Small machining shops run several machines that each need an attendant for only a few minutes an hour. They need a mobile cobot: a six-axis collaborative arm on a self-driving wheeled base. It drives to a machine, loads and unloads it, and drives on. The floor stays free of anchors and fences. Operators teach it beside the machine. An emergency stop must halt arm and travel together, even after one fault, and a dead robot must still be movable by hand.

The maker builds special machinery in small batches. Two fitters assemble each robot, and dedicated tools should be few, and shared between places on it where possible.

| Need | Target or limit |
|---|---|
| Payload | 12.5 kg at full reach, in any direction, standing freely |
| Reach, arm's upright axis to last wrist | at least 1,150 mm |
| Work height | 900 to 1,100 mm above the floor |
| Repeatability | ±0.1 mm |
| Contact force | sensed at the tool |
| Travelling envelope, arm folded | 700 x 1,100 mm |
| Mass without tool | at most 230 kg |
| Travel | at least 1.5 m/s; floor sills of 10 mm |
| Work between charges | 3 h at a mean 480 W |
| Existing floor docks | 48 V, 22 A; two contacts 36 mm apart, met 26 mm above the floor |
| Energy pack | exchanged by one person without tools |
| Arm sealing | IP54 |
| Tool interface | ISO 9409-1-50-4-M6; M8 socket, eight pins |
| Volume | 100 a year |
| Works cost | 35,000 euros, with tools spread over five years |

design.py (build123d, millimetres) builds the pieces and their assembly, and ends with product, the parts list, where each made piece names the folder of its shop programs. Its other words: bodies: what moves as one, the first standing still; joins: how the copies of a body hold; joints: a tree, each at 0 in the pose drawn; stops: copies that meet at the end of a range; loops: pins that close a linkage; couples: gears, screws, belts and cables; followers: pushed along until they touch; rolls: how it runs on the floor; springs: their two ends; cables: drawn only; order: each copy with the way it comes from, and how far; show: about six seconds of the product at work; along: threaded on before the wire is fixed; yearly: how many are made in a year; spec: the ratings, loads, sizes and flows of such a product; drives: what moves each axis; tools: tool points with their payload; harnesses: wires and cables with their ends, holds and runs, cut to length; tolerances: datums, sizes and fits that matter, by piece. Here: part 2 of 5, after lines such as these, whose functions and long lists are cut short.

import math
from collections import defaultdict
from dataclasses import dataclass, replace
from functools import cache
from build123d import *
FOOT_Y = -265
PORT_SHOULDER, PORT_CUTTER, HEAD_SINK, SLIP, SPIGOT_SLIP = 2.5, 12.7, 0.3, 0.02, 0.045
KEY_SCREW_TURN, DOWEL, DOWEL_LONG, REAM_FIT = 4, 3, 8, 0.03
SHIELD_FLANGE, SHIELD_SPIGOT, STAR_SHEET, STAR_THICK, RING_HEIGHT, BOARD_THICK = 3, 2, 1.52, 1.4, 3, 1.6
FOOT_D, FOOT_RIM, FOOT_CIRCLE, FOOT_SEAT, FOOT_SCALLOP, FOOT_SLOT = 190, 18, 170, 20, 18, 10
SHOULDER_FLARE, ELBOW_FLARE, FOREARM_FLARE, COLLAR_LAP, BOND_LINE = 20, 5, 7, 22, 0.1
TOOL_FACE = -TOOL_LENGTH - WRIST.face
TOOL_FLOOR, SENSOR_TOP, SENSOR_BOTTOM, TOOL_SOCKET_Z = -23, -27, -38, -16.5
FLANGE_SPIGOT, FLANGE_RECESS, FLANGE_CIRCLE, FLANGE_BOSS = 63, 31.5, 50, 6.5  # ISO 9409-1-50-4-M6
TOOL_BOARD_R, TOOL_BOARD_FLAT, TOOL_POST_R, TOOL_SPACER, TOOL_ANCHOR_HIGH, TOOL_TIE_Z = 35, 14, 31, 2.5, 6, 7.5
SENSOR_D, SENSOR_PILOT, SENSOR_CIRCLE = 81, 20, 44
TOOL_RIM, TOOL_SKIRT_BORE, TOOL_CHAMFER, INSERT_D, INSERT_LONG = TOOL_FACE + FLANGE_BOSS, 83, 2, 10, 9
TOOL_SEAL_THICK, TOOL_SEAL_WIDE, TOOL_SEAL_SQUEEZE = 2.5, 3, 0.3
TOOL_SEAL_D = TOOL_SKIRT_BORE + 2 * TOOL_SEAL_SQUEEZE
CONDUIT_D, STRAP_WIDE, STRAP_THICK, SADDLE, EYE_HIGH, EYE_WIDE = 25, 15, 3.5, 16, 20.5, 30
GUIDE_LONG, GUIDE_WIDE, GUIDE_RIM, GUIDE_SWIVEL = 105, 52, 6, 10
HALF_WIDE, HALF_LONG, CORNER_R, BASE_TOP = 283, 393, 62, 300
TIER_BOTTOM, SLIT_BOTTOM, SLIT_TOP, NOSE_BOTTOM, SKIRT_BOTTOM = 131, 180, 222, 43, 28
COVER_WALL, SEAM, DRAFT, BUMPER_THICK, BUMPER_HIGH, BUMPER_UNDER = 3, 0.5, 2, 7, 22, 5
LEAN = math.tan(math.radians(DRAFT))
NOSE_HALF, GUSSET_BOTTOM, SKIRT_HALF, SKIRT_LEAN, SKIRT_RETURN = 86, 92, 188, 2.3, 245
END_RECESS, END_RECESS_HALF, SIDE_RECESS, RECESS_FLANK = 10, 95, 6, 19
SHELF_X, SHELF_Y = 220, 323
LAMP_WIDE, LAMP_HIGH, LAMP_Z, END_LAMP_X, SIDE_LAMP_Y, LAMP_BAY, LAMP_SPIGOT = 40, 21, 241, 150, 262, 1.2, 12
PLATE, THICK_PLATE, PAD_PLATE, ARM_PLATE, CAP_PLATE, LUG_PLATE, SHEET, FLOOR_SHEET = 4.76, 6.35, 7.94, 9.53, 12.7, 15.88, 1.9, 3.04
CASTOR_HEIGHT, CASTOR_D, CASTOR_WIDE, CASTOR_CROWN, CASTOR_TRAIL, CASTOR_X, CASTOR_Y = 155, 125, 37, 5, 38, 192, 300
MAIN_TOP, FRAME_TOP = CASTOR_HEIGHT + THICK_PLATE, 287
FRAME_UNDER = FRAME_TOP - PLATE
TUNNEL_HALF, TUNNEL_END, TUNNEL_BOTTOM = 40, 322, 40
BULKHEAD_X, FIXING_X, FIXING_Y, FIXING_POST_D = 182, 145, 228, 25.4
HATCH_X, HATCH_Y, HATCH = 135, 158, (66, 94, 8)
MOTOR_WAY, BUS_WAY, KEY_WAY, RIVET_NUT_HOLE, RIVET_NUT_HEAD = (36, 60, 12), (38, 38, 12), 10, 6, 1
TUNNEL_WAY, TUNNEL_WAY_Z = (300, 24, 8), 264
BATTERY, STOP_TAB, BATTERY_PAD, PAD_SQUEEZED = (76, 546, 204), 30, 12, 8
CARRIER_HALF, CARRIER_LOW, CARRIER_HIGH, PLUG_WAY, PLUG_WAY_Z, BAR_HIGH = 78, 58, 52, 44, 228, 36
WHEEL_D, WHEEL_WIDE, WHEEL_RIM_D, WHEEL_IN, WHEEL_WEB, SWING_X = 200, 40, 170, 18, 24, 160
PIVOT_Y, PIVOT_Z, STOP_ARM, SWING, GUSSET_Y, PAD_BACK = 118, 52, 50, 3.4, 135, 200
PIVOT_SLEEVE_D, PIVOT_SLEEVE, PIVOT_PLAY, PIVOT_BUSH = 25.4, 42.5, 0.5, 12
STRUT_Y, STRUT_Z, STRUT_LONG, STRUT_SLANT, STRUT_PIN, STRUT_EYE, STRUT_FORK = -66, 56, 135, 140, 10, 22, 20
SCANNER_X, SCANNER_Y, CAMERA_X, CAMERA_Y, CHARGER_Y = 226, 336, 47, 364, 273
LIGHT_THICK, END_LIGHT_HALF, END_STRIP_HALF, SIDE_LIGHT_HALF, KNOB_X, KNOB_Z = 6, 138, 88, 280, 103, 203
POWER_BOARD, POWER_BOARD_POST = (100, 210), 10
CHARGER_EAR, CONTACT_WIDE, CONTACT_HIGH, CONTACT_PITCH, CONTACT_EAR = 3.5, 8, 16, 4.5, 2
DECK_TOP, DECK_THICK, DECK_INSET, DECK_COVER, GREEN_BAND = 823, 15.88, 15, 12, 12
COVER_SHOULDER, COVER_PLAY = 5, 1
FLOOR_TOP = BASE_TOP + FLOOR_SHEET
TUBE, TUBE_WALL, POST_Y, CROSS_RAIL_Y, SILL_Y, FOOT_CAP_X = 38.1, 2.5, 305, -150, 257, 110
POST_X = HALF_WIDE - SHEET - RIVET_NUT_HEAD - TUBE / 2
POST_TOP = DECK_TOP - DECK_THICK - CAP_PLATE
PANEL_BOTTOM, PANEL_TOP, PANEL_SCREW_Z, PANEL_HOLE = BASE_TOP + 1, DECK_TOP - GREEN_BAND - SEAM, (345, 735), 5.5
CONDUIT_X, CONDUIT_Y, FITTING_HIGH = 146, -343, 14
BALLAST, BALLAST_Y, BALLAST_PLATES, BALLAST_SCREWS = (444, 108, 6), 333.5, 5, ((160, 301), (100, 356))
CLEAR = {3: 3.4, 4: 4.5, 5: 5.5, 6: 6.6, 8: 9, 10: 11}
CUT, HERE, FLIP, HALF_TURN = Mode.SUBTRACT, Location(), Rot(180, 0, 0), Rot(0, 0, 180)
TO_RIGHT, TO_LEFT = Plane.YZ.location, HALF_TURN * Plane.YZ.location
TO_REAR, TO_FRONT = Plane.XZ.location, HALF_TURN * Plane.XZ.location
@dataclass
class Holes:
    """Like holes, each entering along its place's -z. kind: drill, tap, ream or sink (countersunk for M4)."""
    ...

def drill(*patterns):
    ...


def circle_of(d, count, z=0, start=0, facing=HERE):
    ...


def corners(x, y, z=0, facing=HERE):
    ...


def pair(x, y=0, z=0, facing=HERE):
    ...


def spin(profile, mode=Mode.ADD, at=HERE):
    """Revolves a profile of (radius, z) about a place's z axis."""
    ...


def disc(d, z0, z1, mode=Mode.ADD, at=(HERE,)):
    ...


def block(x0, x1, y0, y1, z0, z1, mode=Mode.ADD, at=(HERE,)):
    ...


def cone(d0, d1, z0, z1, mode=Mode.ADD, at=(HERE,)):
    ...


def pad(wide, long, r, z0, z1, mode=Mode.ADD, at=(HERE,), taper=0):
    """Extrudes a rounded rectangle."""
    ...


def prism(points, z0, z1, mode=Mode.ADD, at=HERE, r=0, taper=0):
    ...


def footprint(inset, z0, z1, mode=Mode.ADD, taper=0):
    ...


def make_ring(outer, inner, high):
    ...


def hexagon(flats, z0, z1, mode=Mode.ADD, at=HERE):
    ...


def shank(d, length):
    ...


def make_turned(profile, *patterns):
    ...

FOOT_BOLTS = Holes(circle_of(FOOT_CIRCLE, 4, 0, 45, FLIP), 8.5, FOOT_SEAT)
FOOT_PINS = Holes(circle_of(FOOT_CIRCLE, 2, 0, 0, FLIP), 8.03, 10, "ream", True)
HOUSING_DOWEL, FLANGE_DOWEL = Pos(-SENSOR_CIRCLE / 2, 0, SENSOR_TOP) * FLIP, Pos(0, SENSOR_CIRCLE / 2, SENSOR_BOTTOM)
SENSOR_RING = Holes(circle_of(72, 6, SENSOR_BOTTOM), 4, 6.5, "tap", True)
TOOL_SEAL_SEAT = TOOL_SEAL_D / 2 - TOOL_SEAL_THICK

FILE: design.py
TOOL_FLANGE_PROFILE = [(0, TOOL_FACE + 6), (FLANGE_RECESS / 2, TOOL_FACE + 6), (FLANGE_RECESS / 2, TOOL_FACE + 0.5), (FLANGE_RECESS / 2 + 0.5, TOOL_FACE),
                       (FLANGE_SPIGOT / 2 - 0.5, TOOL_FACE), (FLANGE_SPIGOT / 2, TOOL_FACE + 0.5), (FLANGE_SPIGOT / 2, TOOL_RIM),
                       (TOOL_SEAL_SEAT - 0.3, TOOL_RIM), (TOOL_SEAL_SEAT, TOOL_RIM + 0.3), (TOOL_SEAL_SEAT, TOOL_RIM + TOOL_SEAL_WIDE),
                       (SENSOR_D / 2, TOOL_RIM + TOOL_SEAL_WIDE), (SENSOR_D / 2, SENSOR_BOTTOM),
                       (SENSOR_PILOT / 2 - SLIP, SENSOR_BOTTOM), (SENSOR_PILOT / 2 - SLIP, SENSOR_BOTTOM + 1.6), (SENSOR_PILOT / 2 - 0.4, SENSOR_BOTTOM + 2), (0, SENSOR_BOTTOM + 2)]
TOOL_FLANGE_HOLES = [Holes(circle_of(FLANGE_CIRCLE, 4, TOOL_FACE, 45, FLIP), INSERT_D, INSERT_LONG + HEAD_SINK, "tap", True),
                     Holes([Pos(FLANGE_CIRCLE / 2, 0, TOOL_FACE) * FLIP], 6, 7, "ream", True), SENSOR_RING,
                     Holes([FLANGE_DOWEL], DOWEL - REAM_FIT, DOWEL_LONG / 2 + 1, "ream", True)]


def make_tool_flange():
    return make_turned(TOOL_FLANGE_PROFILE, *TOOL_FLANGE_HOLES)


def make_tool_seal():
    """At its free size. It fills the gap flush, so that no chip lodges there, and is a hundred times softer than the sensor that it bridges."""
    return make_ring(TOOL_SEAL_D, 2 * TOOL_SEAL_SEAT, TOOL_SEAL_WIDE)


def make_thread_insert():
    with BuildPart() as insert:
        spin(shank(INSERT_D, INSERT_LONG)[1:] + [(INSERT_D / 2, -0.5), (INSERT_D / 2 - 0.5, 0), (3.4, 0), (3, -0.4), (3, -INSERT_LONG)])
    return insert.part


def make_tool_socket():
    with BuildPart() as socket:
        disc(8.08, -5.5, 0)  # over its knurl
        disc(10, 0, 2)
        disc(8, 2, 8)
        disc(5.5, 6, 8, CUT)
    return socket.part


TOOL_PLUGS = {"bus": (-20, 0), "sensor": (10, -17), "socket": (8.2, 0)}


def make_tool_board():
    with BuildPart() as board:
        disc(2 * TOOL_BOARD_R, 0, BOARD_THICK)
        block(TOOL_BOARD_FLAT, 50, -50, 50, 0, BOARD_THICK, CUT)
        disc(3.2, 0, BOARD_THICK, CUT, circle_of(2 * TOOL_POST_R, 4)[1:])
        disc(1.7, 0, BOARD_THICK, CUT, [Pos(*TOOL_PLUGS["bus"]) * Pos(2.54, y) for y in (-3.75, 3.75)])  # pegs of the Nano-Fit socket
    return board.part


def strap_ear(tube_d, y):
    return Pos(-tube_d / 2 - STRAP_THICK - 5.5, y, 0)


def make_conduit_holder(tube_d):
    """A slit strap round the tube, with a saddle for the conduit's eye at +x."""
    r, half = tube_d / 2, STRAP_WIDE / 2
    with BuildPart() as holder:
        disc(tube_d + 2 * STRAP_THICK, -half, half)
        prism([(r - 6, -24), (r + SADDLE, -10), (r + SADDLE, 10), (r - 6, 24)], -half, half)
        block(-r - STRAP_THICK - 11, -r + 2, -6, 6, -half, half)
        disc(tube_d, -half, half, CUT)
        block(-r - 20, -r + 5, -1, 1, -half, half, CUT)
        drill(Holes([strap_ear(tube_d, -6) * TO_REAR], CLEAR[4], 12), Holes([Pos(r + SADDLE, 0) * TO_RIGHT], 2.8, 14))
    return holder.part


def make_conduit_eye():
    """Clamped at its angle by a screw along z; the conduit slides through along y."""
    ring = [Pos(0, 0, EYE_HIGH) * TO_REAR]
    with BuildPart() as eye:
        disc(CONDUIT_D + 11, -EYE_WIDE / 2, EYE_WIDE / 2, at=ring)
        disc(18, 0, 8)
        disc(CONDUIT_D + 2, -EYE_WIDE / 2, EYE_WIDE / 2, CUT, ring)
        chamfer([e for e in eye.edges() if abs(e.center().Y) > EYE_WIDE / 2 - 0.1], 1.2)
        disc(7.5, 3, 2 * EYE_HIGH, CUT)
        disc(4, 0, 3, CUT)
    return eye.part


def make_conduit_guide():
    """An open trough with a horseshoe rim at each end. It is clamped like an eye, and leads the conduit along the forearm."""
    along, first = [Pos(0, 0, EYE_HIGH) * TO_FRONT], -EYE_WIDE / 2
    with BuildPart() as guide:
        disc(CONDUIT_D + 11, first, first + GUIDE_LONG, at=along)
        for y in (first, first + GUIDE_LONG - GUIDE_RIM):
            pad(GUIDE_WIDE, 2 * EYE_HIGH - 1, 16, y, y + GUIDE_RIM, at=along)
        disc(17, 0, 8)
        disc(CONDUIT_D + 2, first, first + GUIDE_LONG, CUT, along)
        block(2 - CONDUIT_D / 2, CONDUIT_D / 2 - 2, 0, EYE_HIGH, first, first + GUIDE_LONG, CUT, along)
        disc(7.5, 3, EYE_HIGH, CUT)
        disc(4, 0, 3, CUT)
    return guide.part


# ---------------------------------------------------------------- bought control units
@dataclass
class Unit:
    """A case on a foot plate, with its place in the robot and its sockets: name -> (place, width, height)."""
    wide: float
    long: float
    high: float
    at: list
    sockets: dict

    def screws(self, z):
        return [p * q for p in self.at for q in corners(self.wide / 2 - 8, self.long / 2 + 6, z)]


MOTOR_CONTROLLER = Unit(90, 60, 30, [Pos(-105, -155, MAIN_TOP), Pos(105, 155, MAIN_TOP) * HALF_TURN],
                        {"supply": (Pos(-20, 10, 30), 18, 10), "safety": (Pos(-20, -15, 30), 14, 8), "motor": (Pos(20, 30, 15) * TO_FRONT, 24, 12),
                         "release": (Pos(20, 10, 30), 10, 8)})
COMPUTER = Unit(100, 100, 42, [Pos(107, -135, MAIN_TOP)],
                {"supply": (Pos(-38, 35, 42), 14, 8), "network": (Pos(35, 35, 42), 17, 16), "camera 1": (Pos(10, 35, 42), 16, 9), "camera 2": (Pos(-14, 35, 42), 16, 9),
                 "scanner 1": (Pos(35, -5, 42), 17, 16), "scanner 2": (Pos(-15, -35, 42), 17, 16)})
SAFETY_CONTROLLER = Unit(105, 60, 35, [Pos(108, -28, MAIN_TOP)],
                         {name: (Pos(19 * k, y, 35), 16, 8) for y, row in ((18, ("supply", "encoder 2", "motor 2", "strut 2", "cabinet")),
                                                                           (-18, ("motor 1", "encoder 1", "scanner 2", "strut 1", "scanner 1"))) for k, name in enumerate(row, -2)})
ARM_CONTROLLER = Unit(451, 168, 150, [Pos(0, -90, FLOOR_TOP + RIVET_NUT_HEAD)],
                      {"arm": (Pos(0, -50, 150), 20, 12), "pendant": (Pos(60, -84, 60) * TO_REAR, 18, 18), "supply": (Pos(-135, 84, 90) * TO_FRONT, 20, 12),
                       "network": (Pos(40, 84, 110) * TO_FRONT, 17, 16), "safety": (Pos(-30, 84, 110) * TO_FRONT, 20, 8), "remote": (Pos(-170, 84, 90) * TO_FRONT, 10, 8),
                       "panel": (Pos(80, -50, 150), 20, 8), "fan": (Pos(-80, 50, 150), 14, 8), "light": (Pos(-170, -50, 150), 12, 8)})
SAFETY_RELAY = Unit(45, 90, 70, [Pos(-30, 160, FLOOR_TOP + RIVET_NUT_HEAD)], {"arm": (Pos(0, -30, 70), 20, 8), "base": (Pos(0, 30, 70), 16, 8)})
ROUTER = Unit(60, 110, 35, [Pos(45, 160, FLOOR_TOP + RIVET_NUT_HEAD)],
              {"arm": (Pos(-12, -35, 35), 17, 16), "base": (Pos(12, 35, 35), 17, 16), "supply": (Pos(-15, 35, 35), 10, 8),
               "aerial 1": (Pos(-12, 0, 35), 8, 8), "aerial 2": (Pos(15, -10, 35), 8, 8)})
UNITS = {"Motor controller": MOTOR_CONTROLLER, "Navigation computer": COMPUTER, "Safety controller": SAFETY_CONTROLLER,
         "Arm controller": ARM_CONTROLLER, "Safety relay": SAFETY_RELAY, "Router": ROUTER}
POWER_PLUGS = {"battery": (16, 64, 180), "charger": (16, 89, 180), "cabinet": (-32, 23, 0), "right drive": (-2, 23, 0), "left drive": (-17, 23, 0),
               "computer": (40, -42, 270), "safety": (40, -68, 270), "router": (-43, 6, 90), "arm remote": (-43, -8, 90), "keypad": (-20, -82, 0),
               "right release": (42, 6, 270), "left release": (42, -8, 270),
               "rear right lights": (16, -97, 0), "rear left lights": (-20, -97, 0), "front right lights": (-42, -55, 90), "front left lights": (16, -82, 0)}
POWER_NETS = {"battery": "GND +BATTERY", "charger": "GND +CHARGER", "cabinet": "GND +CABINET", "right drive": "GND +RIGHT", "left drive": "GND +LEFT",
              "computer": "+COMPUTER GND CAN_H CAN_L", "safety": "+SAFETY GND CAN_H CAN_L STOP_A1 STOP_A2 STOP_B1 STOP_B2", "router": "+ROUTER GND",
              "arm remote": "ARM_ON GND", "keypad": "+KEYPAD GND KEY_POWER KEY_RESET STOP_A1 STOP_A2 STOP_B1 STOP_B2 RELEASE_FEED KEY_RELEASE",
              "right release": "+RELEASE GND", "left release": "+RELEASE GND",
              **{name: f"+LAMPS{k} GND LAMP_BUS " * 2 + f"+LAMPS{k} GND LIGHT{k}" for k, name in enumerate(list(POWER_PLUGS)[-4:], 1)}}
POWER_BOARD_AT = Pos(-108, 81, MAIN_TOP + POWER_BOARD_POST)
POWER_BOARD_HOLES = corners(POWER_BOARD[0] / 2 - 5, POWER_BOARD[1] / 2 - 5) + pair(POWER_BOARD[0] / 2 - 5, 18)
SOCKET_HIGH, FOOT_PLATE = 3, 2


def make_unit(unit):
    with BuildPart() as case:
        pad(unit.wide, unit.long + 24, 3, 0, FOOT_PLATE)
        pad(unit.wide, unit.long, 3, FOOT_PLATE, unit.high)
        for k in range(3):  # cooling grooves
            block(-1, 1, 6 - unit.long / 2, unit.long / 2 - 6, -1.5, 1.5, CUT, pair(unit.wide / 2, 0, unit.high * (k + 1) / 4))
        for at, wide, high in unit.sockets.values():
            block(-wide / 2, wide / 2, -high / 2, high / 2, 0, SOCKET_HIGH, at=[at])
        disc(CLEAR[4], 0, FOOT_PLATE, CUT, corners(unit.wide / 2 - 8, unit.long / 2 + 6))
    return case.part


def make_power_board():
    with BuildPart() as board:
        pad(*POWER_BOARD, 3, 0, BOARD_THICK)
        disc(3.2, 0, BOARD_THICK, CUT, POWER_BOARD_HOLES)
    return board.part


BATTERY_AT = Pos(0, BATTERY[1] / 2 - TUNNEL_END + 0.2, TUNNEL_BOTTOM + PLATE)
BATTERY_SOCKET = Pos(0, -BATTERY[1] / 2, BATTERY[2] - 12) * TO_REAR  # just behind the rear hatch: its plug is the isolator
BATTERY_STOP_AT = BATTERY_AT * Pos(0, BATTERY[1] / 2 + PAD_SQUEEZED) * TO_FRONT


def make_battery():
    with BuildPart() as battery:
        pad(BATTERY[0], BATTERY[1], 6, 0, BATTERY[2])
        pad(56, 24, 8, -20, 0, CUT, [Pos(0, -BATTERY[1] / 2, 90) * TO_REAR])  # grip
        block(-10, 10, -6, 6, 0, SOCKET_HIGH, at=[BATTERY_SOCKET])
    return battery.part


CHARGER_AT, CHARGER_SCREWS = Pos(0, CHARGER_Y, TUNNEL_BOTTOM), corners(28, 42, -CHARGER_EAR, FLIP)


def make_charging_contacts():
    """A wear part: it is screwed on from below, by its ears."""
    with BuildPart() as contacts:
        pad(74, 96, 5, -CHARGER_EAR, 0)
        pad(74, 72, 5, -11, 0)
        pad(20, 66, 4, -14, -11, at=pair(18))
        block(-10, 10, -6, 6, 0, 10)
        drill(Holes(CHARGER_SCREWS, CLEAR[4], CHARGER_EAR))
    return contacts.part


SCANNERS = [turn * Pos(SCANNER_X, -SCANNER_Y, FRAME_UNDER) for turn in (HERE, HALF_TURN)]
SCANNER_THREADS = Holes([Pos(-30, 30), Pos(4, 30), Pos(-30, -12)], 4, 9, "tap")
SCANNER_SOCKET, SCANNER_NETWORK = Pos(-37, 46, -16) * TO_FRONT, Pos(-20, 46, -16) * TO_FRONT


def make_scanner():
    """Hangs under the top frame, with its hood in the slit."""
    with BuildPart() as scanner:
        with BuildSketch(Plane.XY.offset(-54)) as outline:
            Rectangle(92, 92)
            fillet(outline.vertices().group_by(Axis.X)[-1].sort_by(Axis.Y)[0], 45)
        extrude(amount=54)
        spin([(0, -54), (41, -54), (41, -62), (36, -96), (33, -99), (0, -99)])
        disc(14, 0, SOCKET_HIGH, at=[SCANNER_SOCKET, SCANNER_NETWORK])
        drill(SCANNER_THREADS)
    return scanner.part


LENSES = (-27, 0, 27)
CAMERAS = pair(CAMERA_X, CAMERA_Y, FRAME_UNDER)
CAMERA_THREADS = Holes(pair(22.5, -24), 4, 9, "tap")
CAMERA_SOCKET = Pos(30, -12.5, -18) * TO_REAR


def make_camera():
    with BuildPart() as camera:
        pad(90, 25, 10, -12.5, 12.5, at=[Pos(0, 0, -14) * TO_FRONT])
        block(-30, 30, -30, -8, -10, 0)
        disc(9, 11.5, 12.5, CUT, [Pos(x, 0, -14) * TO_FRONT for x in LENSES])
        drill(CAMERA_THREADS)
    return camera.part


# ---------------------------------------------------------------- chassis
CASTORS = [p * Rot(0, 0, 90) for p in corners(CASTOR_X, CASTOR_Y, CASTOR_HEIGHT)]
CASTOR_BOLTS = corners(40, 30)
REAR_CASTORS = CASTORS[::2]
DRIVES = [turn * Pos(SWING_X, 0, WHEEL_D / 2) * TO_RIGHT for turn in (HERE, HALF_TURN)]
MOTOR_WAYS = [turn * Pos(80, 62) for turn in (HERE, HALF_TURN)]
CORNER_BOSSES, NOSE_SCREWS, SKIRT_SCREWS = [(255, -215), (120, -362)], [(-61, -373), (61, -373)], [(263, -150), (263, 150)]
MAIN_INSET = 12
CORNER_TABS, END_TABS, SIDE_TABS = [(POST_X, -225), (140, -372)], [(-70, -364), (70, -364)], [(POST_X, -140), (POST_X, 140)]


def all_round(corner, end, side):
    """Where a tier of covers is fixed to the chassis, from the points of one cover of each kind. The rear ones sit on the hatch instead."""
    return ([Pos(a * x, b * y) for x, y in corner for a in (-1, 1) for b in (-1, 1)] + [Pos(-x, -y) for x, y in end]
            + [Pos(s * x, s * y) for x, y in side for s in (-1, 1)])


def on_top(places, z):
    return [Pos(p.position.X, p.position.Y, z) for p in places]


def tapped(places, d, thick):
    return Holes(on_top(places, thick), d, thick, "tap")


UPPER_COVER_SCREWS = all_round(CORNER_TABS, END_TABS, SIDE_TABS)
SENSOR_HANGERS = on_top([u * p for units, holes in ((SCANNERS, SCANNER_THREADS), (CAMERAS, CAMERA_THREADS)) for u in units for p in holes.at], 0)
KEY_WAYS = UPPER_COVER_SCREWS + SENSOR_HANGERS  # a key reaches these screws from the cabinet, through sills, floor and top plate
MAIN_PLATE_HOLES = [tapped([p for u in (MOTOR_CONTROLLER, COMPUTER, SAFETY_CONTROLLER) for p in u.screws(0)] + all_round([], NOSE_SCREWS, SKIRT_SCREWS), 4, THICK_PLATE),
                    tapped([POWER_BOARD_AT * p for p in POWER_BOARD_HOLES], 3, THICK_PLATE)]


def castor_pad_outline(across=0, along=0):
    """The right front castor's pad in plan, with room round it."""
    root, tip, inner, outer = SWING_X - across, SWING_X + 22 + across, CASTOR_X - 50 - across, CASTOR_X + 50 + across
    back, rear, front = PAD_BACK - along, CASTOR_Y - 42 - along, CASTOR_Y + 40 + 1.5 * along
    return [(root, back), (tip, back), (outer, rear), (outer, front), (inner, front), (inner, rear), (root, rear - 6)]


def cut_hatch_way(thick):
    block(-CARRIER_HALF - 1, CARRIER_HALF + 1, -HALF_LONG, -TUNNEL_END, 0, thick, CUT)


def make_main_plate():
    with BuildPart() as plate:
        footprint(MAIN_INSET, 0, THICK_PLATE)
        block(-TUNNEL_HALF - PLATE - 0.1, TUNNEL_HALF + PLATE + 0.1, -HALF_LONG, TUNNEL_END + 0.1, 0, THICK_PLATE, CUT)
        pad(WHEEL_WIDE + 12, WHEEL_D - 10, 6, 0, THICK_PLATE, CUT, pair(SWING_X + WHEEL_IN + WHEEL_WIDE / 2))
        pad(*MOTOR_WAY, 0, THICK_PLATE, CUT, MOTOR_WAYS)
        cut_hatch_way(THICK_PLATE)
        for side in (-1, 1):
            prism([(side * x, y) for x, y in castor_pad_outline(2, 8)], 0, THICK_PLATE, CUT, r=4)
        disc(CLEAR[8], 0, THICK_PLATE, CUT, on_top([c * b for c in REAR_CASTORS for b in CASTOR_BOLTS], 0))
        disc(CLEAR[4], 0, THICK_PLATE, CUT, all_round(CORNER_BOSSES, [], []))
        drill(*MAIN_PLATE_HOLES)
    return plate.part


def make_tunnel_wall():
    """Drawn flat: x runs along the base, y is the height over the floor."""
    with BuildPart() as wall:
        block(-TUNNEL_END, TUNNEL_END, TUNNEL_BOTTOM, FRAME_UNDER, 0, PLATE)
        pad(*TUNNEL_WAY, 0, PLATE, CUT, [Pos(0, TUNNEL_WAY_Z)])  # cable way over the battery
        pad(66, 96, 12, 0, PLATE, CUT, [Pos(272, 226)])
    return wall.part


TUNNEL_FLOOR_HOLES = [tapped([CHARGER_AT * p for p in CHARGER_SCREWS], 4, PLATE)]


def make_tunnel_floor():
    with BuildPart() as floor:
        block(-TUNNEL_HALF, TUNNEL_HALF, -TUNNEL_END, TUNNEL_END, 0, PLATE)
        pad(26, 18, 3, 0, PLATE, CUT, [Pos(0, CHARGER_Y)])
        block(-STOP_TAB / 2 - 0.2, STOP_TAB / 2 + 0.2, -0.2, PLATE + 0.2, 0, PLATE, CUT, on_top([BATTERY_STOP_AT], 0))
        drill(*TUNNEL_FLOOR_HOLES)
    return floor.part


def make_battery_stop():
    with BuildPart() as stop:
        block(-TUNNEL_HALF, TUNNEL_HALF, 0, 60, 0, PLATE)
        block(-STOP_TAB / 2, STOP_TAB / 2, 1 - PLATE, 0, 0, PLATE)
    return stop.part


def make_battery_pad():
    """At its free thickness. It takes up the lengths of pack and tunnel, and keeps the pack against the hatch."""
    with BuildPart() as foam:
        pad(62, 48, 4, 0, BATTERY_PAD)
    return foam.part


CONTACT_X, CONTACT_Z = END_STRIP_HALF - CONTACT_WIDE / 2, SLIT_TOP + 7.5 + CONTACT_HIGH / 2
CONTACT_SCREWS = [Pos(0, s * (CONTACT_HIGH / 2 + 3.5)) for s in (-1, 1)]
FRONT_BULKHEAD_HOLES = [tapped([Pos(KNOB_X, KNOB_Z)], 6, THICK_PLATE)]
BULKHEAD_HOLES = FRONT_BULKHEAD_HOLES + [tapped([Pos(CONTACT_X, CONTACT_Z) * p for p in CONTACT_SCREWS], 3, THICK_PLATE)]


def make_bulkhead(front=False):
    with BuildPart() as wall:
        block(TUNNEL_HALF + PLATE, BULKHEAD_X - 2, MAIN_TOP, FRAME_UNDER, 0, THICK_PLATE)
        window = 104 if front else 68
        pad(window, 42, 10, 0, THICK_PLATE, CUT, [Pos(166 - window / 2, 251)])
        if front:  # room for the castor's pad to rise
            pad(106, 2 * (SLIT_BOTTOM - 1 - MAIN_TOP), 4, 0, THICK_PLATE, CUT, [Pos(CASTOR_X, MAIN_TOP)])
        drill(*(FRONT_BULKHEAD_HOLES if front else BULKHEAD_HOLES))
    return wall.part


TOP_FRAME_HOLES = [tapped(UPPER_COVER_SCREWS, 4, PLATE)]


def make_top_frame():
    with BuildPart() as frame:
        upper_outline(COVER_WALL + 3.5, 0, PLATE)
        pad(168, 404, 15, 0, PLATE, CUT, pair(136))
        pad(60, 76, 10, 0, PLATE, CUT, [Pos(0, CHARGER_Y)])
        cut_hatch_way(PLATE)
        disc(FIXING_POST_D + 0.4, 0, PLATE, CUT, corners(FIXING_X, FIXING_Y))
        disc(5, 0, PLATE, CUT, SENSOR_HANGERS)
        drill(*TOP_FRAME_HOLES)
    return frame.part


FIXING_POST_LENGTH = BASE_TOP - THICK_PLATE - MAIN_TOP
FIXING_POST_HOLES = [Holes([Pos(0, 0, FIXING_POST_LENGTH)], 10, 19, "tap", True)]


def make_fixing_post():
    with BuildPart() as post:
        disc(FIXING_POST_D, 0, FIXING_POST_LENGTH)
        drill(*FIXING_POST_HOLES)
    return post.part


def make_top_plate():
    with BuildPart() as plate:
        upper_outline(COVER_WALL, 0, THICK_PLATE)
        disc(CLEAR[10], 0, THICK_PLATE, CUT, corners(FIXING_X, FIXING_Y))
        disc(KEY_WAY, 0, THICK_PLATE, CUT, on_top(CABINET_FLOOR_HOLES[0].at, 0) + KEY_WAYS)  # for the cabinet's rivet nuts and for a key
        pad(*HATCH, 0, THICK_PLATE, CUT, pair(HATCH_X, HATCH_Y))
    return plate.part


def make_battery_bar():
    with BuildPart() as bar:
        pad(2 * END_LIGHT_HALF, BAR_HIGH, 3, 0, PLATE)
        disc(7, 0, PLATE, CUT, pair(KNOB_X))
    return bar.part


CARRIER_HOLES = [Holes([Pos(*p, CASTOR_HEIGHT) * FLIP for p in NOSE_SCREWS] + [Pos(*p, FRAME_TOP) for p in END_TABS], 4, PLATE, "tap")]


def carrier_outline(low, high):
    """As a sketch in (x, height): a web with a wing for each thumb screw, and a way for the battery's plug."""
    with BuildSketch() as outline:
        with Locations((0, (low + high) / 2)):
            Rectangle(2 * CARRIER_HALF, high - low)
        with Locations((0, KNOB_Z)):
            RectangleRounded(2 * END_LIGHT_HALF, BAR_HIGH, 3)
        with Locations(*pair(KNOB_X, KNOB_Z)):
            Circle(3.5, mode=CUT)
        with Locations((0, high)):
            RectangleRounded(PLUG_WAY, 2 * (high - PLUG_WAY_Z), 6, mode=CUT)
    return outline.sketch


def make_hatch_carrier():
    """Shuts the battery in. Its folded edges carry the nose and the upper rear cover, so that two thumb screws free them all."""
    middle, high = [Pos(-END_LIGHT_HALF, -TUNNEL_END - 100, (CASTOR_HEIGHT + FRAME_TOP) / 2) * TO_RIGHT], FRAME_TOP - CASTOR_HEIGHT
    with BuildPart() as carrier:
        pad(200, high, 2 * PLATE, 0, 2 * END_LIGHT_HALF, at=middle)
        pad(200 - 2 * PLATE, high - 2 * PLATE, PLATE, 0, 2 * END_LIGHT_HALF, CUT, middle)
        extrude(Pos(0, -TUNNEL_END) * TO_REAR * carrier_outline(CASTOR_HEIGHT, FRAME_TOP), CARRIER_LOW, mode=Mode.INTERSECT)
        block(-CARRIER_HALF, CARRIER_HALF, -HALF_LONG, -TUNNEL_END - CARRIER_HIGH, KNOB_Z, FRAME_TOP, CUT)
        drill(*CARRIER_HOLES)
    return carrier.part


# ---------------------------------------------------------------- wheels
# Each side's drive wheel and front castor share one unsprung swing arm, a bogie; the rear castors are rigid. The weight alone presses the tyres,
# and all of it stands against the arm's moment. A hydraulic strut damps each bogie while the base drives. Its valve shuts when the base brakes or stands,
# and without power: the base is then rigid on all six wheels. Arms and lugs are drawn in side view: x forward, y the height over the floor
PIVOT_AT = Pos(PIVOT_Y, PIVOT_Z)
SWING_STOP_AT = PIVOT_AT * Rot(0, 0, 45) * Pos(STOP_ARM, 0)
STRUT_FOOT_AT = Pos(STRUT_Y, STRUT_Z) * Rot(0, 0, STRUT_SLANT)
STRUT_HEAD_AT = STRUT_FOOT_AT * Pos(STRUT_LONG, 0)
STRUT_LUG_HOLES = [Holes(on_top([STRUT_HEAD_AT], ARM_PLATE), STRUT_PIN - REAM_FIT, ARM_PLATE, "ream")]
INNER_LUG_HOLES = [tapped([PIVOT_AT, SWING_STOP_AT], 10, LUG_PLATE)]
OUTER_LUG_HOLES = [replace(INNER_LUG_HOLES[0], d=12, kind="ream")]
INNER_LUG_X = SWING_X - PIVOT_PLAY - LUG_PLATE
PIVOT_SLEEVE_HOLES = [Holes([Pos(0, 0, PIVOT_SLEEVE)], 16, PIVOT_SLEEVE, "ream")]
GEARMOTOR_SCREWS = circle_of(79, 4, ARM_PLATE, 45)
SWING_ARM_HOLES = [Holes([Pos(0, WHEEL_D / 2) * p for p in GEARMOTOR_SCREWS], CLEAR[6], ARM_PLATE), replace(STRUT_LUG_HOLES[0], at=on_top([STRUT_FOOT_AT], ARM_PLATE))]
CASTOR_PAD_HOLES = [tapped([Pos(CASTOR_X, CASTOR_Y) * p for p in CASTOR_BOLTS], 8, PAD_PLATE)]
GEARMOTOR_THREADS = Holes(circle_of(79, 4, 0, 45), 6, 13, "tap")
HUB_THREADS = Holes(circle_of(38, 6, WHEEL_WEB), 6, 11, "tap")
GEARMOTOR_LEAD, ENCODER_LEAD = (Rot(0, 0, 45) * Pos(45, 0, z) * TO_RIGHT for z in (-80, -92))


def make_pivot_lug(holes):
    back, front, low = PIVOT_Y - 15, SWING_STOP_AT.position.X + 16, PIVOT_Z - 16
    with BuildPart() as lug:  # its back edge leaves room for the tyre
        prism([(back + 9, CASTOR_HEIGHT), (back + 9, PIVOT_Z + 30), (back, PIVOT_Z + 8), (back, low + 8), (back + 8, low), (PIVOT_Y + 22, low),
               (front, PIVOT_Z + 20), (front, CASTOR_HEIGHT)], 0, LUG_PLATE)
        drill(*holes)
    return lug.part


def make_lug_gusset():
    """Takes the pivot's load from the inner lug to the tunnel's wall."""
    wall, low = TUNNEL_HALF + PLATE, TUNNEL_BOTTOM + 6
    with BuildPart() as gusset:
        block(wall, INNER_LUG_X, low, CASTOR_HEIGHT, 0, PLATE)
        chamfer(gusset.edges().filter_by(Axis.Z).group_by(Axis.Y)[-1], 8)  # clears the seams
    return gusset.part

def make_pivot_sleeve():
    with BuildPart() as sleeve:
        disc(PIVOT_SLEEVE_D, 0, PIVOT_SLEEVE)
        drill(*PIVOT_SLEEVE_HOLES)
    return sleeve.part


def strut_eye(at, *root):
    """The outline of an eye for a strut's fork, which grows from a line."""
    with BuildSketch() as outline:
        with BuildLine():
            CenterArc(at.position, STRUT_EYE / 2, 0, 360)
            Line(*root)
        make_hull()
    return outline.sketch


def make_strut_lug():
    y = STRUT_HEAD_AT.position.X
    with BuildPart() as lug:
        extrude(strut_eye(STRUT_HEAD_AT, (y - 25, CASTOR_HEIGHT), (y + 16, CASTOR_HEIGHT)), ARM_PLATE)
        drill(*STRUT_LUG_HOLES)
    return lug.part


def strut_fork(toward):
    """A fork with bushed eyes on the z axis, whose shank points along x (1) or against it (-1)."""
    half = STRUT_FORK / 2
    disc(STRUT_FORK, -half, half)
    block(0, toward * 22, -half, half, -half, half)
    block(-16, 16, -half, half, -5.5, 5.5, CUT)
    disc(STRUT_PIN + 2 * SLIP, -half, half, CUT)


STRUT_LEAD = Pos(-60, 0, 36)


def make_strut_cylinder():
    with BuildPart() as cylinder:
        strut_fork(-1)
        disc(22, 20, STRUT_LONG - 32, at=[TO_LEFT])
        disc(8.1, 45, STRUT_LONG, CUT, [TO_LEFT])
        disc(20, -30, 0, at=[STRUT_LEAD])  # the valve's coil
    return cylinder.part


def make_strut_rod():
    with BuildPart() as rod:
        strut_fork(1)
        disc(8, 20, STRUT_LONG - 55, at=[TO_RIGHT])
    return rod.part


def make_swing_arm():
    axle, boss, tip, low = WHEEL_D / 2, 42, CASTOR_Y - 46, PIVOT_Z - 21
    with BuildPart() as arm:
        with BuildSketch() as outline:
            over_castor = [(tip - 58, 86), (tip - 32, 119), (tip, 134)]  # the castor swivels under this edge
            Polygon((-boss, axle + boss), (-boss, axle - boss), (boss, axle - boss), (PIVOT_Y - 14, low), (PIVOT_Y + 18, low), *over_castor,
                    (tip, CASTOR_HEIGHT), (PAD_BACK, CASTOR_HEIGHT), (PAD_BACK, axle + boss), align=None)
            fillet(outline.vertices().filter_by_position(Axis.Y, 0, CASTOR_HEIGHT - 1), 6)
            add(strut_eye(STRUT_FOOT_AT, (-boss, axle - 10), (10, axle - boss)))
            with Locations((0, axle)):
                Circle(30.25, mode=CUT)
            with Locations(PIVOT_AT):
                Circle(PIVOT_SLEEVE_D / 2 + 0.15, mode=CUT)
            with Locations(SWING_STOP_AT):
                Circle(6 + STOP_ARM * math.radians(SWING), mode=CUT)  # its play round the stop screw is the travel
        extrude(amount=ARM_PLATE)
        drill(*SWING_ARM_HOLES)
    return arm.part


def make_castor_pad():
    with BuildPart() as plate:
        prism(castor_pad_outline(), 0, PAD_PLATE, r=4)
        drill(*CASTOR_PAD_HOLES)
    return plate.part


def make_gearmotor():
    with BuildPart() as motor:
        spin([(0, -108), (38, -108), (41, -105), (41, -42), (45, -40), (45, 0), (30, 0), (30, 9), (25.3, 9), (25.3, -10), (0, -10)])
        disc(14, -12, 0, at=[GEARMOTOR_LEAD])
        disc(8, -12, 0, at=[ENCODER_LEAD])
        drill(GEARMOTOR_THREADS)
    return motor.part


def make_gearmotor_output():
    return make_turned([(0, -9.8), (25, -9.8), (25, WHEEL_WEB), (12 - SLIP, WHEEL_WEB), (12 - SLIP, WHEEL_WEB + 4), (0, WHEEL_WEB + 4)], HUB_THREADS)


WHEEL_OUT, HUB_R = WHEEL_IN + WHEEL_WIDE, WHEEL_RIM_D / 2 - BOND_LINE
WHEEL_HUB_PROFILE = [(12, WHEEL_WEB + 0.5), (12.5, WHEEL_WEB), (76, WHEEL_WEB), (78, WHEEL_IN), (HUB_R, WHEEL_IN), (HUB_R, WHEEL_OUT - 1), (HUB_R - 1, WHEEL_OUT),
                     (78, WHEEL_OUT), (74, WHEEL_WEB + 8), (12, WHEEL_WEB + 8)]
WHEEL_HUB_HOLES = [Holes(circle_of(38, 6, WHEEL_WEB + 8), CLEAR[6], 8)]


def make_wheel_hub():
    return make_turned(WHEEL_HUB_PROFILE, *WHEEL_HUB_HOLES)


def make_tyre():
    with BuildPart() as tyre:
        disc(WHEEL_D, WHEEL_IN, WHEEL_OUT)
        fillet(tyre.edges().filter_by(GeomType.CIRCLE), 5)
        disc(WHEEL_RIM_D, WHEEL_IN, WHEEL_OUT, CUT)
    return tyre.part


CASTOR_AXLE = Pos(-CASTOR_TRAIL, 0, CASTOR_D / 2 - CASTOR_HEIGHT) * TO_REAR


def make_castor_plate():
    with BuildPart() as plate:
        pad(100, 85, 7.5, -3, 0)
        spin([(0, -3), (23, -3), (29.5, -8), (6, -8), (6, -17.2), (9, -17.2), (6, -20), (0, -20)])
        disc(CLEAR[8], -3, 0, CUT, CASTOR_BOLTS)
    return plate.part


def make_castor_fork():
    axle = CASTOR_AXLE.position
    with BuildPart() as fork:
        prism([(32, -14), (-32, -14), (axle.X - 14, axle.Z - 4), (axle.X - 5, axle.Z - 13), (axle.X + 9, axle.Z - 11), (32, -25)], -25, 25, at=TO_REAR)
        block(-80, 80, -22, 22, -CASTOR_HEIGHT, -17, CUT)
        spin([(0, -14), (32, -14), (29.5, -8.3), (0, -8.3)])
        disc(12.2, -17, -8, CUT)
        disc(10, -33, 33, at=[CASTOR_AXLE])
        for z in (-31.5, 25):
            hexagon(16, z, z + 6.5, at=CASTOR_AXLE)
    return fork.part


def make_castor_wheel():
    """Its tread is crowned, so that it swivels lightly when the base turns on the spot."""
    r, half = CASTOR_D / 2 - CASTOR_CROWN, CASTOR_WIDE / 2
    with BuildPart() as wheel:
        with BuildSketch(Plane.XZ) as section:
            with BuildLine():
                Polyline((r, -half), (0, -half), (0, half), (r, half))
                ThreePointArc((r, half), (CASTOR_D / 2, 0), (r, -half))
            make_face()
            fillet(section.vertices().group_by(Axis.X)[-1], 3)
        revolve(axis=Axis.Z)
        for side in (HERE, FLIP):
            spin([(11, 7.5), (42, 7.5), (47, CASTOR_WIDE / 2), (11, CASTOR_WIDE / 2)], CUT, side)
        disc(22, -21.8, 21.8)
        disc(10.2, -22, 22, CUT)
    return wheel.part


# ---------------------------------------------------------------- base covers, drawn in place at the rear and the right
def upper_outline(inset, z0, z1, mode=Mode.ADD, taper=0):
    """The upper tier's plan: a rounded rectangle with a shallow recess in the middle of each side."""
    x, y, lean = HALF_WIDE - inset, HALF_LONG - inset, inset / 4
    with BuildSketch(Plane.XY.offset(z0)) as plan:
        RectangleRounded(2 * x, 2 * y, CORNER_R - inset)
        for s in (-1, 1):
            a, b = END_RECESS_HALF + lean, SKIRT_HALF + lean
            Polygon(*[(s * u, s * v) for u, v in ((a + RECESS_FLANK, y), (-a - RECESS_FLANK, y), (-a, y - END_RECESS), (a, y - END_RECESS))], align=None, mode=CUT)
            Polygon(*[(s * u, s * v) for u, v in ((x, -b - RECESS_FLANK), (x, b + RECESS_FLANK), (x - SIDE_RECESS, b), (x - SIDE_RECESS, -b))], align=None, mode=CUT)
    extrude(plan.sketch, z1 - z0, taper=taper, mode=mode)


# The part of the plan that each upper cover takes, as (x0, x1, y0, y1), and the lean of its seams.
END_SEAM, SIDE_SEAM, OUTSIDE = END_RECESS_HALF - 4, SKIRT_HALF - 4, 420
UPPER_CORNER = ((END_SEAM, OUTSIDE, -OUTSIDE, -SIDE_SEAM), DRAFT)
UPPER_END = ((SEAM - END_SEAM, END_SEAM - SEAM, -OUTSIDE, -SHELF_Y), -DRAFT)
UPPER_SIDE = ((SHELF_X, OUTSIDE, SEAM - SIDE_SEAM, SIDE_SEAM - SEAM), -DRAFT)
UPPER_FLANGE, UPPER_TOP = 30, BASE_TOP - THICK_PLATE - SEAM


def keep_within(bounds, taper, z0):
    x0, x1, y0, y1 = bounds
    prism([(x0, y0), (x1, y0), (x1, y1), (x0, y1)], z0, BASE_TOP + 1, Mode.INTERSECT, taper=taper)


@cache
def upper_skin():
    """The upper tier as one solid, with a low rim round the flange that lies on the top frame."""
    with BuildPart() as skin:
        upper_outline(0, SLIT_TOP, UPPER_TOP, taper=DRAFT)
        upper_outline(5, FRAME_TOP + COVER_WALL, UPPER_TOP, CUT, -DRAFT)
    return skin.part


def hollow_upper_cover(tabs):
    upper_outline(COVER_WALL, SLIT_TOP, FRAME_TOP, CUT, DRAFT)
    upper_outline(UPPER_FLANGE, FRAME_TOP, UPPER_TOP, CUT, DRAFT)
    disc(PANEL_HOLE, FRAME_TOP, BASE_TOP, CUT, [Pos(*p) for p in tabs])


def on_upper_cover(x, y, facing, z=LAMP_Z):
    return Pos(x, y, SLIT_TOP) * facing * Rot(-DRAFT, 0, 0) * Pos(0, z - SLIT_TOP)


def corner_lamps(hand):
    return [at * Pos(0, 0, LAMP_BAY) for at in (on_upper_cover(hand * END_LAMP_X, -HALF_LONG, TO_REAR),
                                                on_upper_cover(hand * HALF_WIDE, -SIDE_LAMP_Y, TO_RIGHT if hand > 0 else TO_LEFT))]


BUTTON_PANEL_Z, RELEASE_KNOB = 250, Pos(-2, -16.5)
BUTTON_PANEL = Pos(CORNER_R - HALF_WIDE, CORNER_R - HALF_LONG, BUTTON_PANEL_Z) * Rot(0, 0, -40) * TO_REAR
BUTTON_PANEL_R = CORNER_R - LEAN * (BUTTON_PANEL_Z - SLIT_TOP)


def upper_corner_holes(hand, keypad=False):
    return [Holes(corner_lamps(hand), LAMP_SPIGOT + 0.5, 5)] + [Holes([BUTTON_PANEL * Pos(0, 0, BUTTON_PANEL_R + 0.4)], 22, 6)] * keypad


@cache
def upper_corner_skin(hand):
    with BuildPart() as skin:
        add(upper_skin())
        for at, near, far in ((on_upper_cover(0, -HALF_LONG, TO_REAR, SLIT_TOP), 116, 207), (on_upper_cover(HALF_WIDE, 0, TO_RIGHT, SLIT_TOP), -317, -212)):
            prism([(near, -5), (far, -5), (far - 3, 44), (near + 2, 44)], -0.5, LAMP_BAY, at=at, taper=60)  # bay of a lamp; its side edges lean in towards the top
        keep_within(*UPPER_CORNER, SLIT_TOP)
        if hand < 0:
            mirror(about=Plane.YZ, mode=Mode.REPLACE)
    return skin.part


def make_upper_corner(hand, holes=()):
    with BuildPart() as cover:
        add(upper_corner_skin(hand))
        hollow_upper_cover([(hand * x, y) for x, y in CORNER_TABS])
        drill(*holes)
    return cover.part


CAMERA_WINDOWS = Holes([on_upper_cover(s * CAMERA_X + x, END_RECESS - HALF_LONG, TO_REAR, FRAME_UNDER - 14) for s in (-1, 1) for x in LENSES], 17, 4)


def make_upper_end(*holes):
    with BuildPart() as cover:
        add(upper_skin())
        keep_within(*UPPER_END, SLIT_TOP)
        hollow_upper_cover(END_TABS)
        drill(*holes)
    return cover.part


def make_upper_side():
    with BuildPart() as cover:
        add(upper_skin())
        keep_within(*UPPER_SIDE, SLIT_TOP)
        hollow_upper_cover(SIDE_TABS)
    return cover.part


BUMPER_PARTING = BASE_TOP - BUMPER_HIGH + BUMPER_UNDER


@cache
def bumper_skin(hand):
    with BuildPart() as skin:
        footprint(-BUMPER_THICK, BUMPER_PARTING, BASE_TOP, taper=DRAFT)
        fillet(skin.edges().group_by(Axis.Z)[-1], BUMPER_THICK - 1)
        pad(2 * (HALF_WIDE + BUMPER_THICK), 2 * (HALF_LONG + BUMPER_THICK), CORNER_R + BUMPER_THICK, 0, BUMPER_UNDER, at=[Pos(0, 0, BUMPER_PARTING) * FLIP], taper=45)
        keep_within((END_RECESS_HALF + RECESS_FLANK + 1, OUTSIDE, -OUTSIDE, -SKIRT_HALF - RECESS_FLANK - 1), DRAFT, BASE_TOP - BUMPER_HIGH)
        if hand < 0:
            mirror(about=Plane.YZ, mode=Mode.REPLACE)
    return skin.part


def make_bumper(hand=1):
    with BuildPart() as bumper:
        add(bumper_skin(hand))
        footprint(0, SLIT_TOP, BASE_TOP + 1, CUT, DRAFT)
    return bumper.part


NOSE_DEPTH = HALF_LONG + BUMPER_THICK - SHELF_Y
NOSE_BACK_HALF = NOSE_HALF + LEAN * NOSE_DEPTH
LOWER_FLARE = LEAN * (TIER_BOTTOM - GUSSET_BOTTOM)


def lower_tier(wall):
    with BuildPart() as tier:
        footprint(wall - LOWER_FLARE, GUSSET_BOTTOM, SLIT_BOTTOM - wall, taper=DRAFT)
        chamfer(tier.edges().group_by(Axis.Z)[-1], 3 - wall / 2)
    return tier.part


@cache
def lower_corner_skin(hand):
    fall = LEAN * (SLIT_BOTTOM - GUSSET_BOTTOM)
    nose, skirt = NOSE_BACK_HALF + SEAM - fall, fall - SKIRT_HALF - SEAM
    with BuildPart() as skin:
        add(lower_tier(0))
        prism([(nose, -OUTSIDE), (OUTSIDE, -OUTSIDE), (OUTSIDE, skirt + LEAN * (OUTSIDE - SHELF_X - LIGHT_THICK)),
               (BULKHEAD_X - fall, skirt + LEAN * (BULKHEAD_X - fall - SHELF_X - LIGHT_THICK)), (BULKHEAD_X - fall, fall - SHELF_Y), (nose, fall - SHELF_Y)],
              GUSSET_BOTTOM, SLIT_BOTTOM + 1, Mode.INTERSECT, taper=DRAFT)
        if hand < 0:
            mirror(about=Plane.YZ, mode=Mode.REPLACE)
    return skin.part


def make_lower_corner(hand=1):
    bosses = [Pos(hand * x, y) for x, y in CORNER_BOSSES]
    with BuildPart() as cover:
        add(lower_corner_skin(hand))
        add(lower_tier(COVER_WALL), mode=CUT)
        arch = [(NOSE_HALF + 2, GUSSET_BOTTOM), (OUTSIDE, GUSSET_BOTTOM), (OUTSIDE, TIER_BOTTOM), (NOSE_HALF + 26, TIER_BOTTOM)]
        prism([(hand * x, z) for x, z in arch], 0, OUTSIDE, CUT, TO_REAR)  # leaves a gusset beside the nose
        cone(7.2, 7.8, MAIN_TOP, SLIT_BOTTOM - COVER_WALL, at=bosses)
        cone(2.9, 2.6, MAIN_TOP, SLIT_BOTTOM - COVER_WALL, CUT, bosses)
    return cover.part


# The nose and the skirt are trays, drawn lying on their open backs: x across, y the height over the floor, z outward.
NOSE_AT, SKIRT_AT = Pos(0, -SHELF_Y) * TO_REAR, Pos(SHELF_X + LIGHT_THICK, 0) * TO_RIGHT
SKIRT_DEPTH = HALF_WIDE - 2 - SHELF_X - LIGHT_THICK


def tray(half, bottom, depth, wall):
    foot = half - LEAN * (SLIT_BOTTOM - bottom)
    prism([(wall - foot, bottom + wall), (foot - wall, bottom + wall), (half - wall, SLIT_BOTTOM - wall), (wall - half, SLIT_BOTTOM - wall)], 0, depth - wall)
    draft(faces().filter_by(Plane.XY, reverse=True), Plane.XY, DRAFT)


def fit_to_main_plate(at, screws, edge, root):
    """Notches a tray's sides for the main plate, and gives it slotted tabs that lie under the plate."""
    prism([(CASTOR_HEIGHT - 3, 0), (MAIN_TOP + 3, 0), (MAIN_TOP + 0.5, edge + 1), (CASTOR_HEIGHT - 0.5, edge + 1)], -OUTSIDE, OUTSIDE, CUT, TO_RIGHT)
    for x, _, z in [(at.inverse() * Pos(*p)).position for p in screws]:
        prism([(x - 8, 0), (x + 8, 0), (x + 6, z + 5), (x - 6, z + 5)], -2 * NOSE_BOTTOM, 0, CUT, TO_REAR)  # way for the driver
        half = [(9, edge), (8.5, z - 7), (2.7, z - 7), (2.3, z + 2.3)]
        prism([(x + u, v) for u, v in half] + [(x - u, v) for u, v in reversed(half)], -CASTOR_HEIGHT, COVER_WALL - CASTOR_HEIGHT, at=TO_REAR)
        prism([(-9, 0), (-9, -COVER_WALL), (9, -COVER_WALL), (9, 0)], edge, root, at=Pos(x, CASTOR_HEIGHT), taper=-1)


@cache
def nose_body(wall=0):
    with BuildPart() as body:
        tray(NOSE_BACK_HALF, NOSE_BOTTOM - LEAN * NOSE_DEPTH, NOSE_DEPTH, wall)
        chamfer(body.edges().group_by(Axis.Z)[-1].sort_by(Axis.X)[::3], 5.5 - 0.6 * wall)
    return body.part


def make_nose_cover():
    with BuildPart() as cover:
        add(nose_body())
        add(nose_body(COVER_WALL), mode=CUT)
        fit_to_main_plate(NOSE_AT, NOSE_SCREWS, HALF_LONG - MAIN_INSET - SHELF_Y, NOSE_DEPTH - 1)
        half, deep = CARRIER_HALF + 0.5, TUNNEL_END + PLATE - SHELF_Y  # notch for the hatch's carrier
        prism([(-half - 1, 0), (half + 1, 0), (half, deep), (-half, deep)], -SLIT_BOTTOM - 1, 2 * COVER_WALL - SLIT_BOTTOM, CUT, TO_REAR)
    return cover.part


@cache
def skirt_body(wall=0):
    face = Pos(0, SLIT_BOTTOM, SKIRT_DEPTH - wall) * Rot(SKIRT_LEAN, 0, 0)
    with BuildPart() as body:
        tray(SKIRT_HALF, SKIRT_BOTTOM - LEAN * SKIRT_DEPTH, SKIRT_DEPTH + 2, wall)
        split(bisect_by=Plane(face), keep=Keep.BOTTOM)
        fillet(body.faces().sort_by(Axis.Z)[-1].edges(), 4 - wall)
    return body.part


def make_side_skirt():
    with BuildPart() as cover:
        add(skirt_body())
        add(skirt_body(COVER_WALL), mode=CUT)
        block(-OUTSIDE, OUTSIDE, 0, CASTOR_HEIGHT, 0, SKIRT_RETURN - SHELF_X - LIGHT_THICK, CUT)
        fit_to_main_plate(SKIRT_AT, SKIRT_SCREWS, HALF_WIDE - MAIN_INSET - SHELF_X - LIGHT_THICK, SKIRT_DEPTH - 2.5)
    return cover.part


def make_end_light_band():
    with BuildPart() as band:
        block(-END_LIGHT_HALF, END_LIGHT_HALF, SLIT_BOTTOM + 1 - KNOB_Z, SLIT_TOP - 1 - KNOB_Z, 0, LIGHT_THICK)
        block(-END_STRIP_HALF, END_STRIP_HALF, 0, SLIT_TOP + 2 - KNOB_Z, 0, LIGHT_THICK)
        disc(7.5, 0, LIGHT_THICK, CUT, pair(KNOB_X))
    return band.part


def make_side_light_band():
    with BuildPart() as band:
        block(-SIDE_LIGHT_HALF, SIDE_LIGHT_HALF, SLIT_BOTTOM + 1, SLIT_TOP + 2, 0, LIGHT_THICK)
        block(2 - SKIRT_HALF, SKIRT_HALF - 2, SLIT_BOTTOM - 12, SLIT_TOP, 0, LIGHT_THICK)
    return band.part


END_STRIP_SOCKET, SIDE_STRIP_SOCKET = Pos(4 - END_STRIP_HALF, 2.5, LIGHT_THICK / 2) * Rot(-90, 0, 0), Pos(6 - SIDE_LIGHT_HALF, 1.25, 0) * FLIP


def make_led_strip(half, socket_at):
    with BuildPart() as strip:
        block(-half, half, 0, 2.5, 0, LIGHT_THICK)
        block(-4, 4, -2.25, 2.25, 0, SOCKET_HIGH, at=[socket_at])
    return strip.part


HATCH_CONTACT_AT = Pos(-CONTACT_X, -TUNNEL_END, CONTACT_Z) * TO_REAR
HATCH_CONTACT_LEAD = Pos(-CONTACT_WIDE / 2, 0, CONTACT_EAR) * TO_LEFT


def make_hatch_contact():
    """On the bulkhead. Its sprung pins feed the hatch's light strip, so that the hatch comes off without a lead"""
    with BuildPart() as contact:
        pad(CONTACT_WIDE, CONTACT_HIGH + 14, 2, 0, CONTACT_EAR)
        pad(CONTACT_WIDE, CONTACT_HIGH, 1, 0, PLATE - 1.2)
        disc(1.6, 0, PLATE, at=[Pos(0, k * CONTACT_PITCH) for k in (-1, 0, 1)])  # pushed in by half their stroke
        disc(CLEAR[3], 0, CONTACT_EAR, CUT, CONTACT_SCREWS)
    return contact.part


def make_hatch_pads():
    """Stuck to the hatch's carrier, and soldered to the end of its light strip"""
    with BuildPart() as pads:
        block(-CONTACT_WIDE / 2, 2 * CONTACT_WIDE, -CONTACT_HIGH / 2, CONTACT_HIGH / 2, 0, LIGHT_THICK)
    return pads.part


def make_lamp():
    with BuildPart() as lamp:
        pad(LAMP_WIDE, LAMP_HIGH, 4.5, 0, 1.5)
        disc(LAMP_SPIGOT, -10, 0)
    return lamp.part


def round_the_corner(out, mode):
    cone(2 * (BUTTON_PANEL_R + out + 24 * LEAN), 2 * (BUTTON_PANEL_R + out - 24 * LEAN), -24, 24, mode, [Rot(-90, 0, 0)])


def make_button_panel():
    """Follows the corner's curve; z points out from the corner's centre."""
    with BuildPart() as panel:
        round_the_corner(2.5, Mode.ADD)
        round_the_corner(0, CUT)
        pad(62, 46, 14, 0, 80, Mode.INTERSECT)
        disc(21.5, 44, BUTTON_PANEL_R + 0.6)
        disc(13, BUTTON_PANEL_R, BUTTON_PANEL_R + 5, at=[Pos(14, 11), Pos(14, -11)])
        disc(11, BUTTON_PANEL_R + 1, BUTTON_PANEL_R + 5.5, at=[RELEASE_KNOB])  # frees the wheels' brakes, for pushing by hand
        pad(3, 10, 1, BUTTON_PANEL_R + 1, BUTTON_PANEL_R + 8.5, at=[RELEASE_KNOB])
    return panel.part


def make_stop_key():
    with BuildPart() as key:
        disc(19, BUTTON_PANEL_R - 1, BUTTON_PANEL_R + 7, at=[Pos(-6, 0)])
        round_the_corner(2.5, CUT)
    return key.part


# ---------------------------------------------------------------- cabinet
FOOT_AT = Pos(0, FOOT_Y, DECK_TOP)
CABINET_FLOOR_HOLES = [Holes(on_top([p for u in (ARM_CONTROLLER, SAFETY_RELAY, ROUTER) for p in u.screws(0)], FLOOR_SHEET), RIVET_NUT_HOLE, FLOOR_SHEET)]
COVER_SCREWS = corners(215, 345) + pair(235)
SEAM_SCREW, CAP_OFFSET = 9, 8
DECK_SCREWS = corners(POST_X - CAP_OFFSET, POST_Y) + pair(FOOT_CAP_X, -POST_Y) + pair(FOOT_CAP_X, CROSS_RAIL_Y)
DECK_HOLES = [tapped([FOOT_AT * p for p in FOOT_BOLTS.at], 8, DECK_THICK), Holes(on_top([FOOT_AT * p for p in FOOT_PINS.at], DECK_THICK), 7.97, DECK_THICK, "ream"),
              Holes(on_top(COVER_SCREWS, DECK_THICK), 4, 10, "tap", True), Holes(on_top(DECK_SCREWS, DECK_THICK), CLEAR[8], DECK_THICK)]


def make_cabinet_floor():
    with BuildPart() as floor:
        footprint(SHEET + 0.3, 0, FLOOR_SHEET)
        disc(CLEAR[10], 0, FLOOR_SHEET, CUT, corners(FIXING_X, FIXING_Y))
        pad(*HATCH, 0, FLOOR_SHEET, CUT, pair(HATCH_X, HATCH_Y))
        disc(KEY_WAY, 0, FLOOR_SHEET, CUT, KEY_WAYS)
        drill(*CABINET_FLOOR_HOLES)
    return floor.part


def make_frame_tube(length, *patterns):
    with BuildPart() as tube:
        pad(TUBE, TUBE, TUBE_WALL + 1, 0, length)
        pad(TUBE - 2 * TUBE_WALL, TUBE - 2 * TUBE_WALL, 1, 0, length, CUT)
        drill(*patterns)
    return tube.part


POST_LENGTH, SIDE_RAIL_LENGTH, CROSS_RAIL_LENGTH = POST_TOP - FLOOR_TOP, 2 * POST_Y - TUBE, 2 * POST_X - TUBE
POST_HOLES = [Holes([Pos(TUBE / 2, s * SEAM_SCREW, z - FLOOR_TOP) * TO_RIGHT for s in (-1, 1) for z in PANEL_SCREW_Z], RIVET_NUT_HOLE, TUBE_WALL)]
SILL_HOLES = [Holes([Pos(0, TUBE / 2, SIDE_RAIL_LENGTH / 2 + s * y) * TO_FRONT for _, y in (CORNER_TABS[0], SIDE_TABS[0]) for s in (-1, 1)], KEY_WAY, TUBE)]
POST_CAP_HOLES = [tapped([Pos(-CAP_OFFSET, 0)], 8, CAP_PLATE)]


def make_post_cap():
    with BuildPart() as cap:
        pad(TUBE - 2, TUBE - 2, 3, 0, CAP_PLATE)
        drill(*POST_CAP_HOLES)
    return cap.part


def make_ballast_plate():
    """Drawn in place at the cabinet's front. The ways for a key go on through it."""
    with BuildPart() as plate:
        pad(*BALLAST, 0, LUG_PLATE, at=[Pos(0, BALLAST_Y)])
        disc(KEY_WAY, 0, LUG_PLATE, CUT, [p for p in KEY_WAYS if p.position.Y > SILL_Y and abs(p.position.X) < BALLAST[0] / 2])
        disc(CLEAR[8], 0, LUG_PLATE, CUT, [Pos(s * x, y) for x, y in BALLAST_SCREWS for s in (-1, 1)])
    return plate.part


def make_deck():
    with BuildPart() as deck:
        footprint(DECK_INSET, 0, DECK_THICK)
        pad(*BUS_WAY, 0, DECK_THICK, CUT, [Pos(0, FOOT_Y)])
        disc(38, 0, DECK_THICK, CUT, [Pos(CONDUIT_X, CONDUIT_Y)])
        pad(170, 380, 30, 0, DECK_THICK, CUT, pair(110, 110))
        drill(*DECK_HOLES)
    return deck.part


DECK_COVER_HOLES = [Holes(on_top(COVER_SCREWS, DECK_COVER), COVER_SHOULDER + 2 * COVER_PLAY, DECK_COVER)]


def make_deck_cover():
    """Acrylic grows more than the deck, so it lies unclamped under shoulder screws, in wide holes."""
    with BuildPart() as cover:
        footprint(1, 0, DECK_COVER)
        disc(FOOT_D + 3, 0, DECK_COVER, CUT, [Pos(0, FOOT_Y)])
        disc(CONDUIT_D + 0.5, 0, DECK_COVER, CUT, [Pos(CONDUIT_X, CONDUIT_Y)])
        disc(17, 0, DECK_COVER, CUT, DECK_SCREWS)
        drill(*DECK_COVER_HOLES)
    return cover.part


def make_green_band():
    with BuildPart() as band:
        footprint(-2, 0, GREEN_BAND)
        footprint(DECK_INSET - 4, 0, GREEN_BAND, CUT)
    return band.part


def make_deck_led_strip():
    with BuildPart() as strip:
        footprint(DECK_INSET - 2.5, 0, 10)
        footprint(DECK_INSET - 0.05, 0, 10, CUT)
    return strip.part


def on_rear(x, z, out=0):
    """A place on the rear panel's outer face."""
    return Pos(x, -HALF_LONG - out, z) * TO_REAR
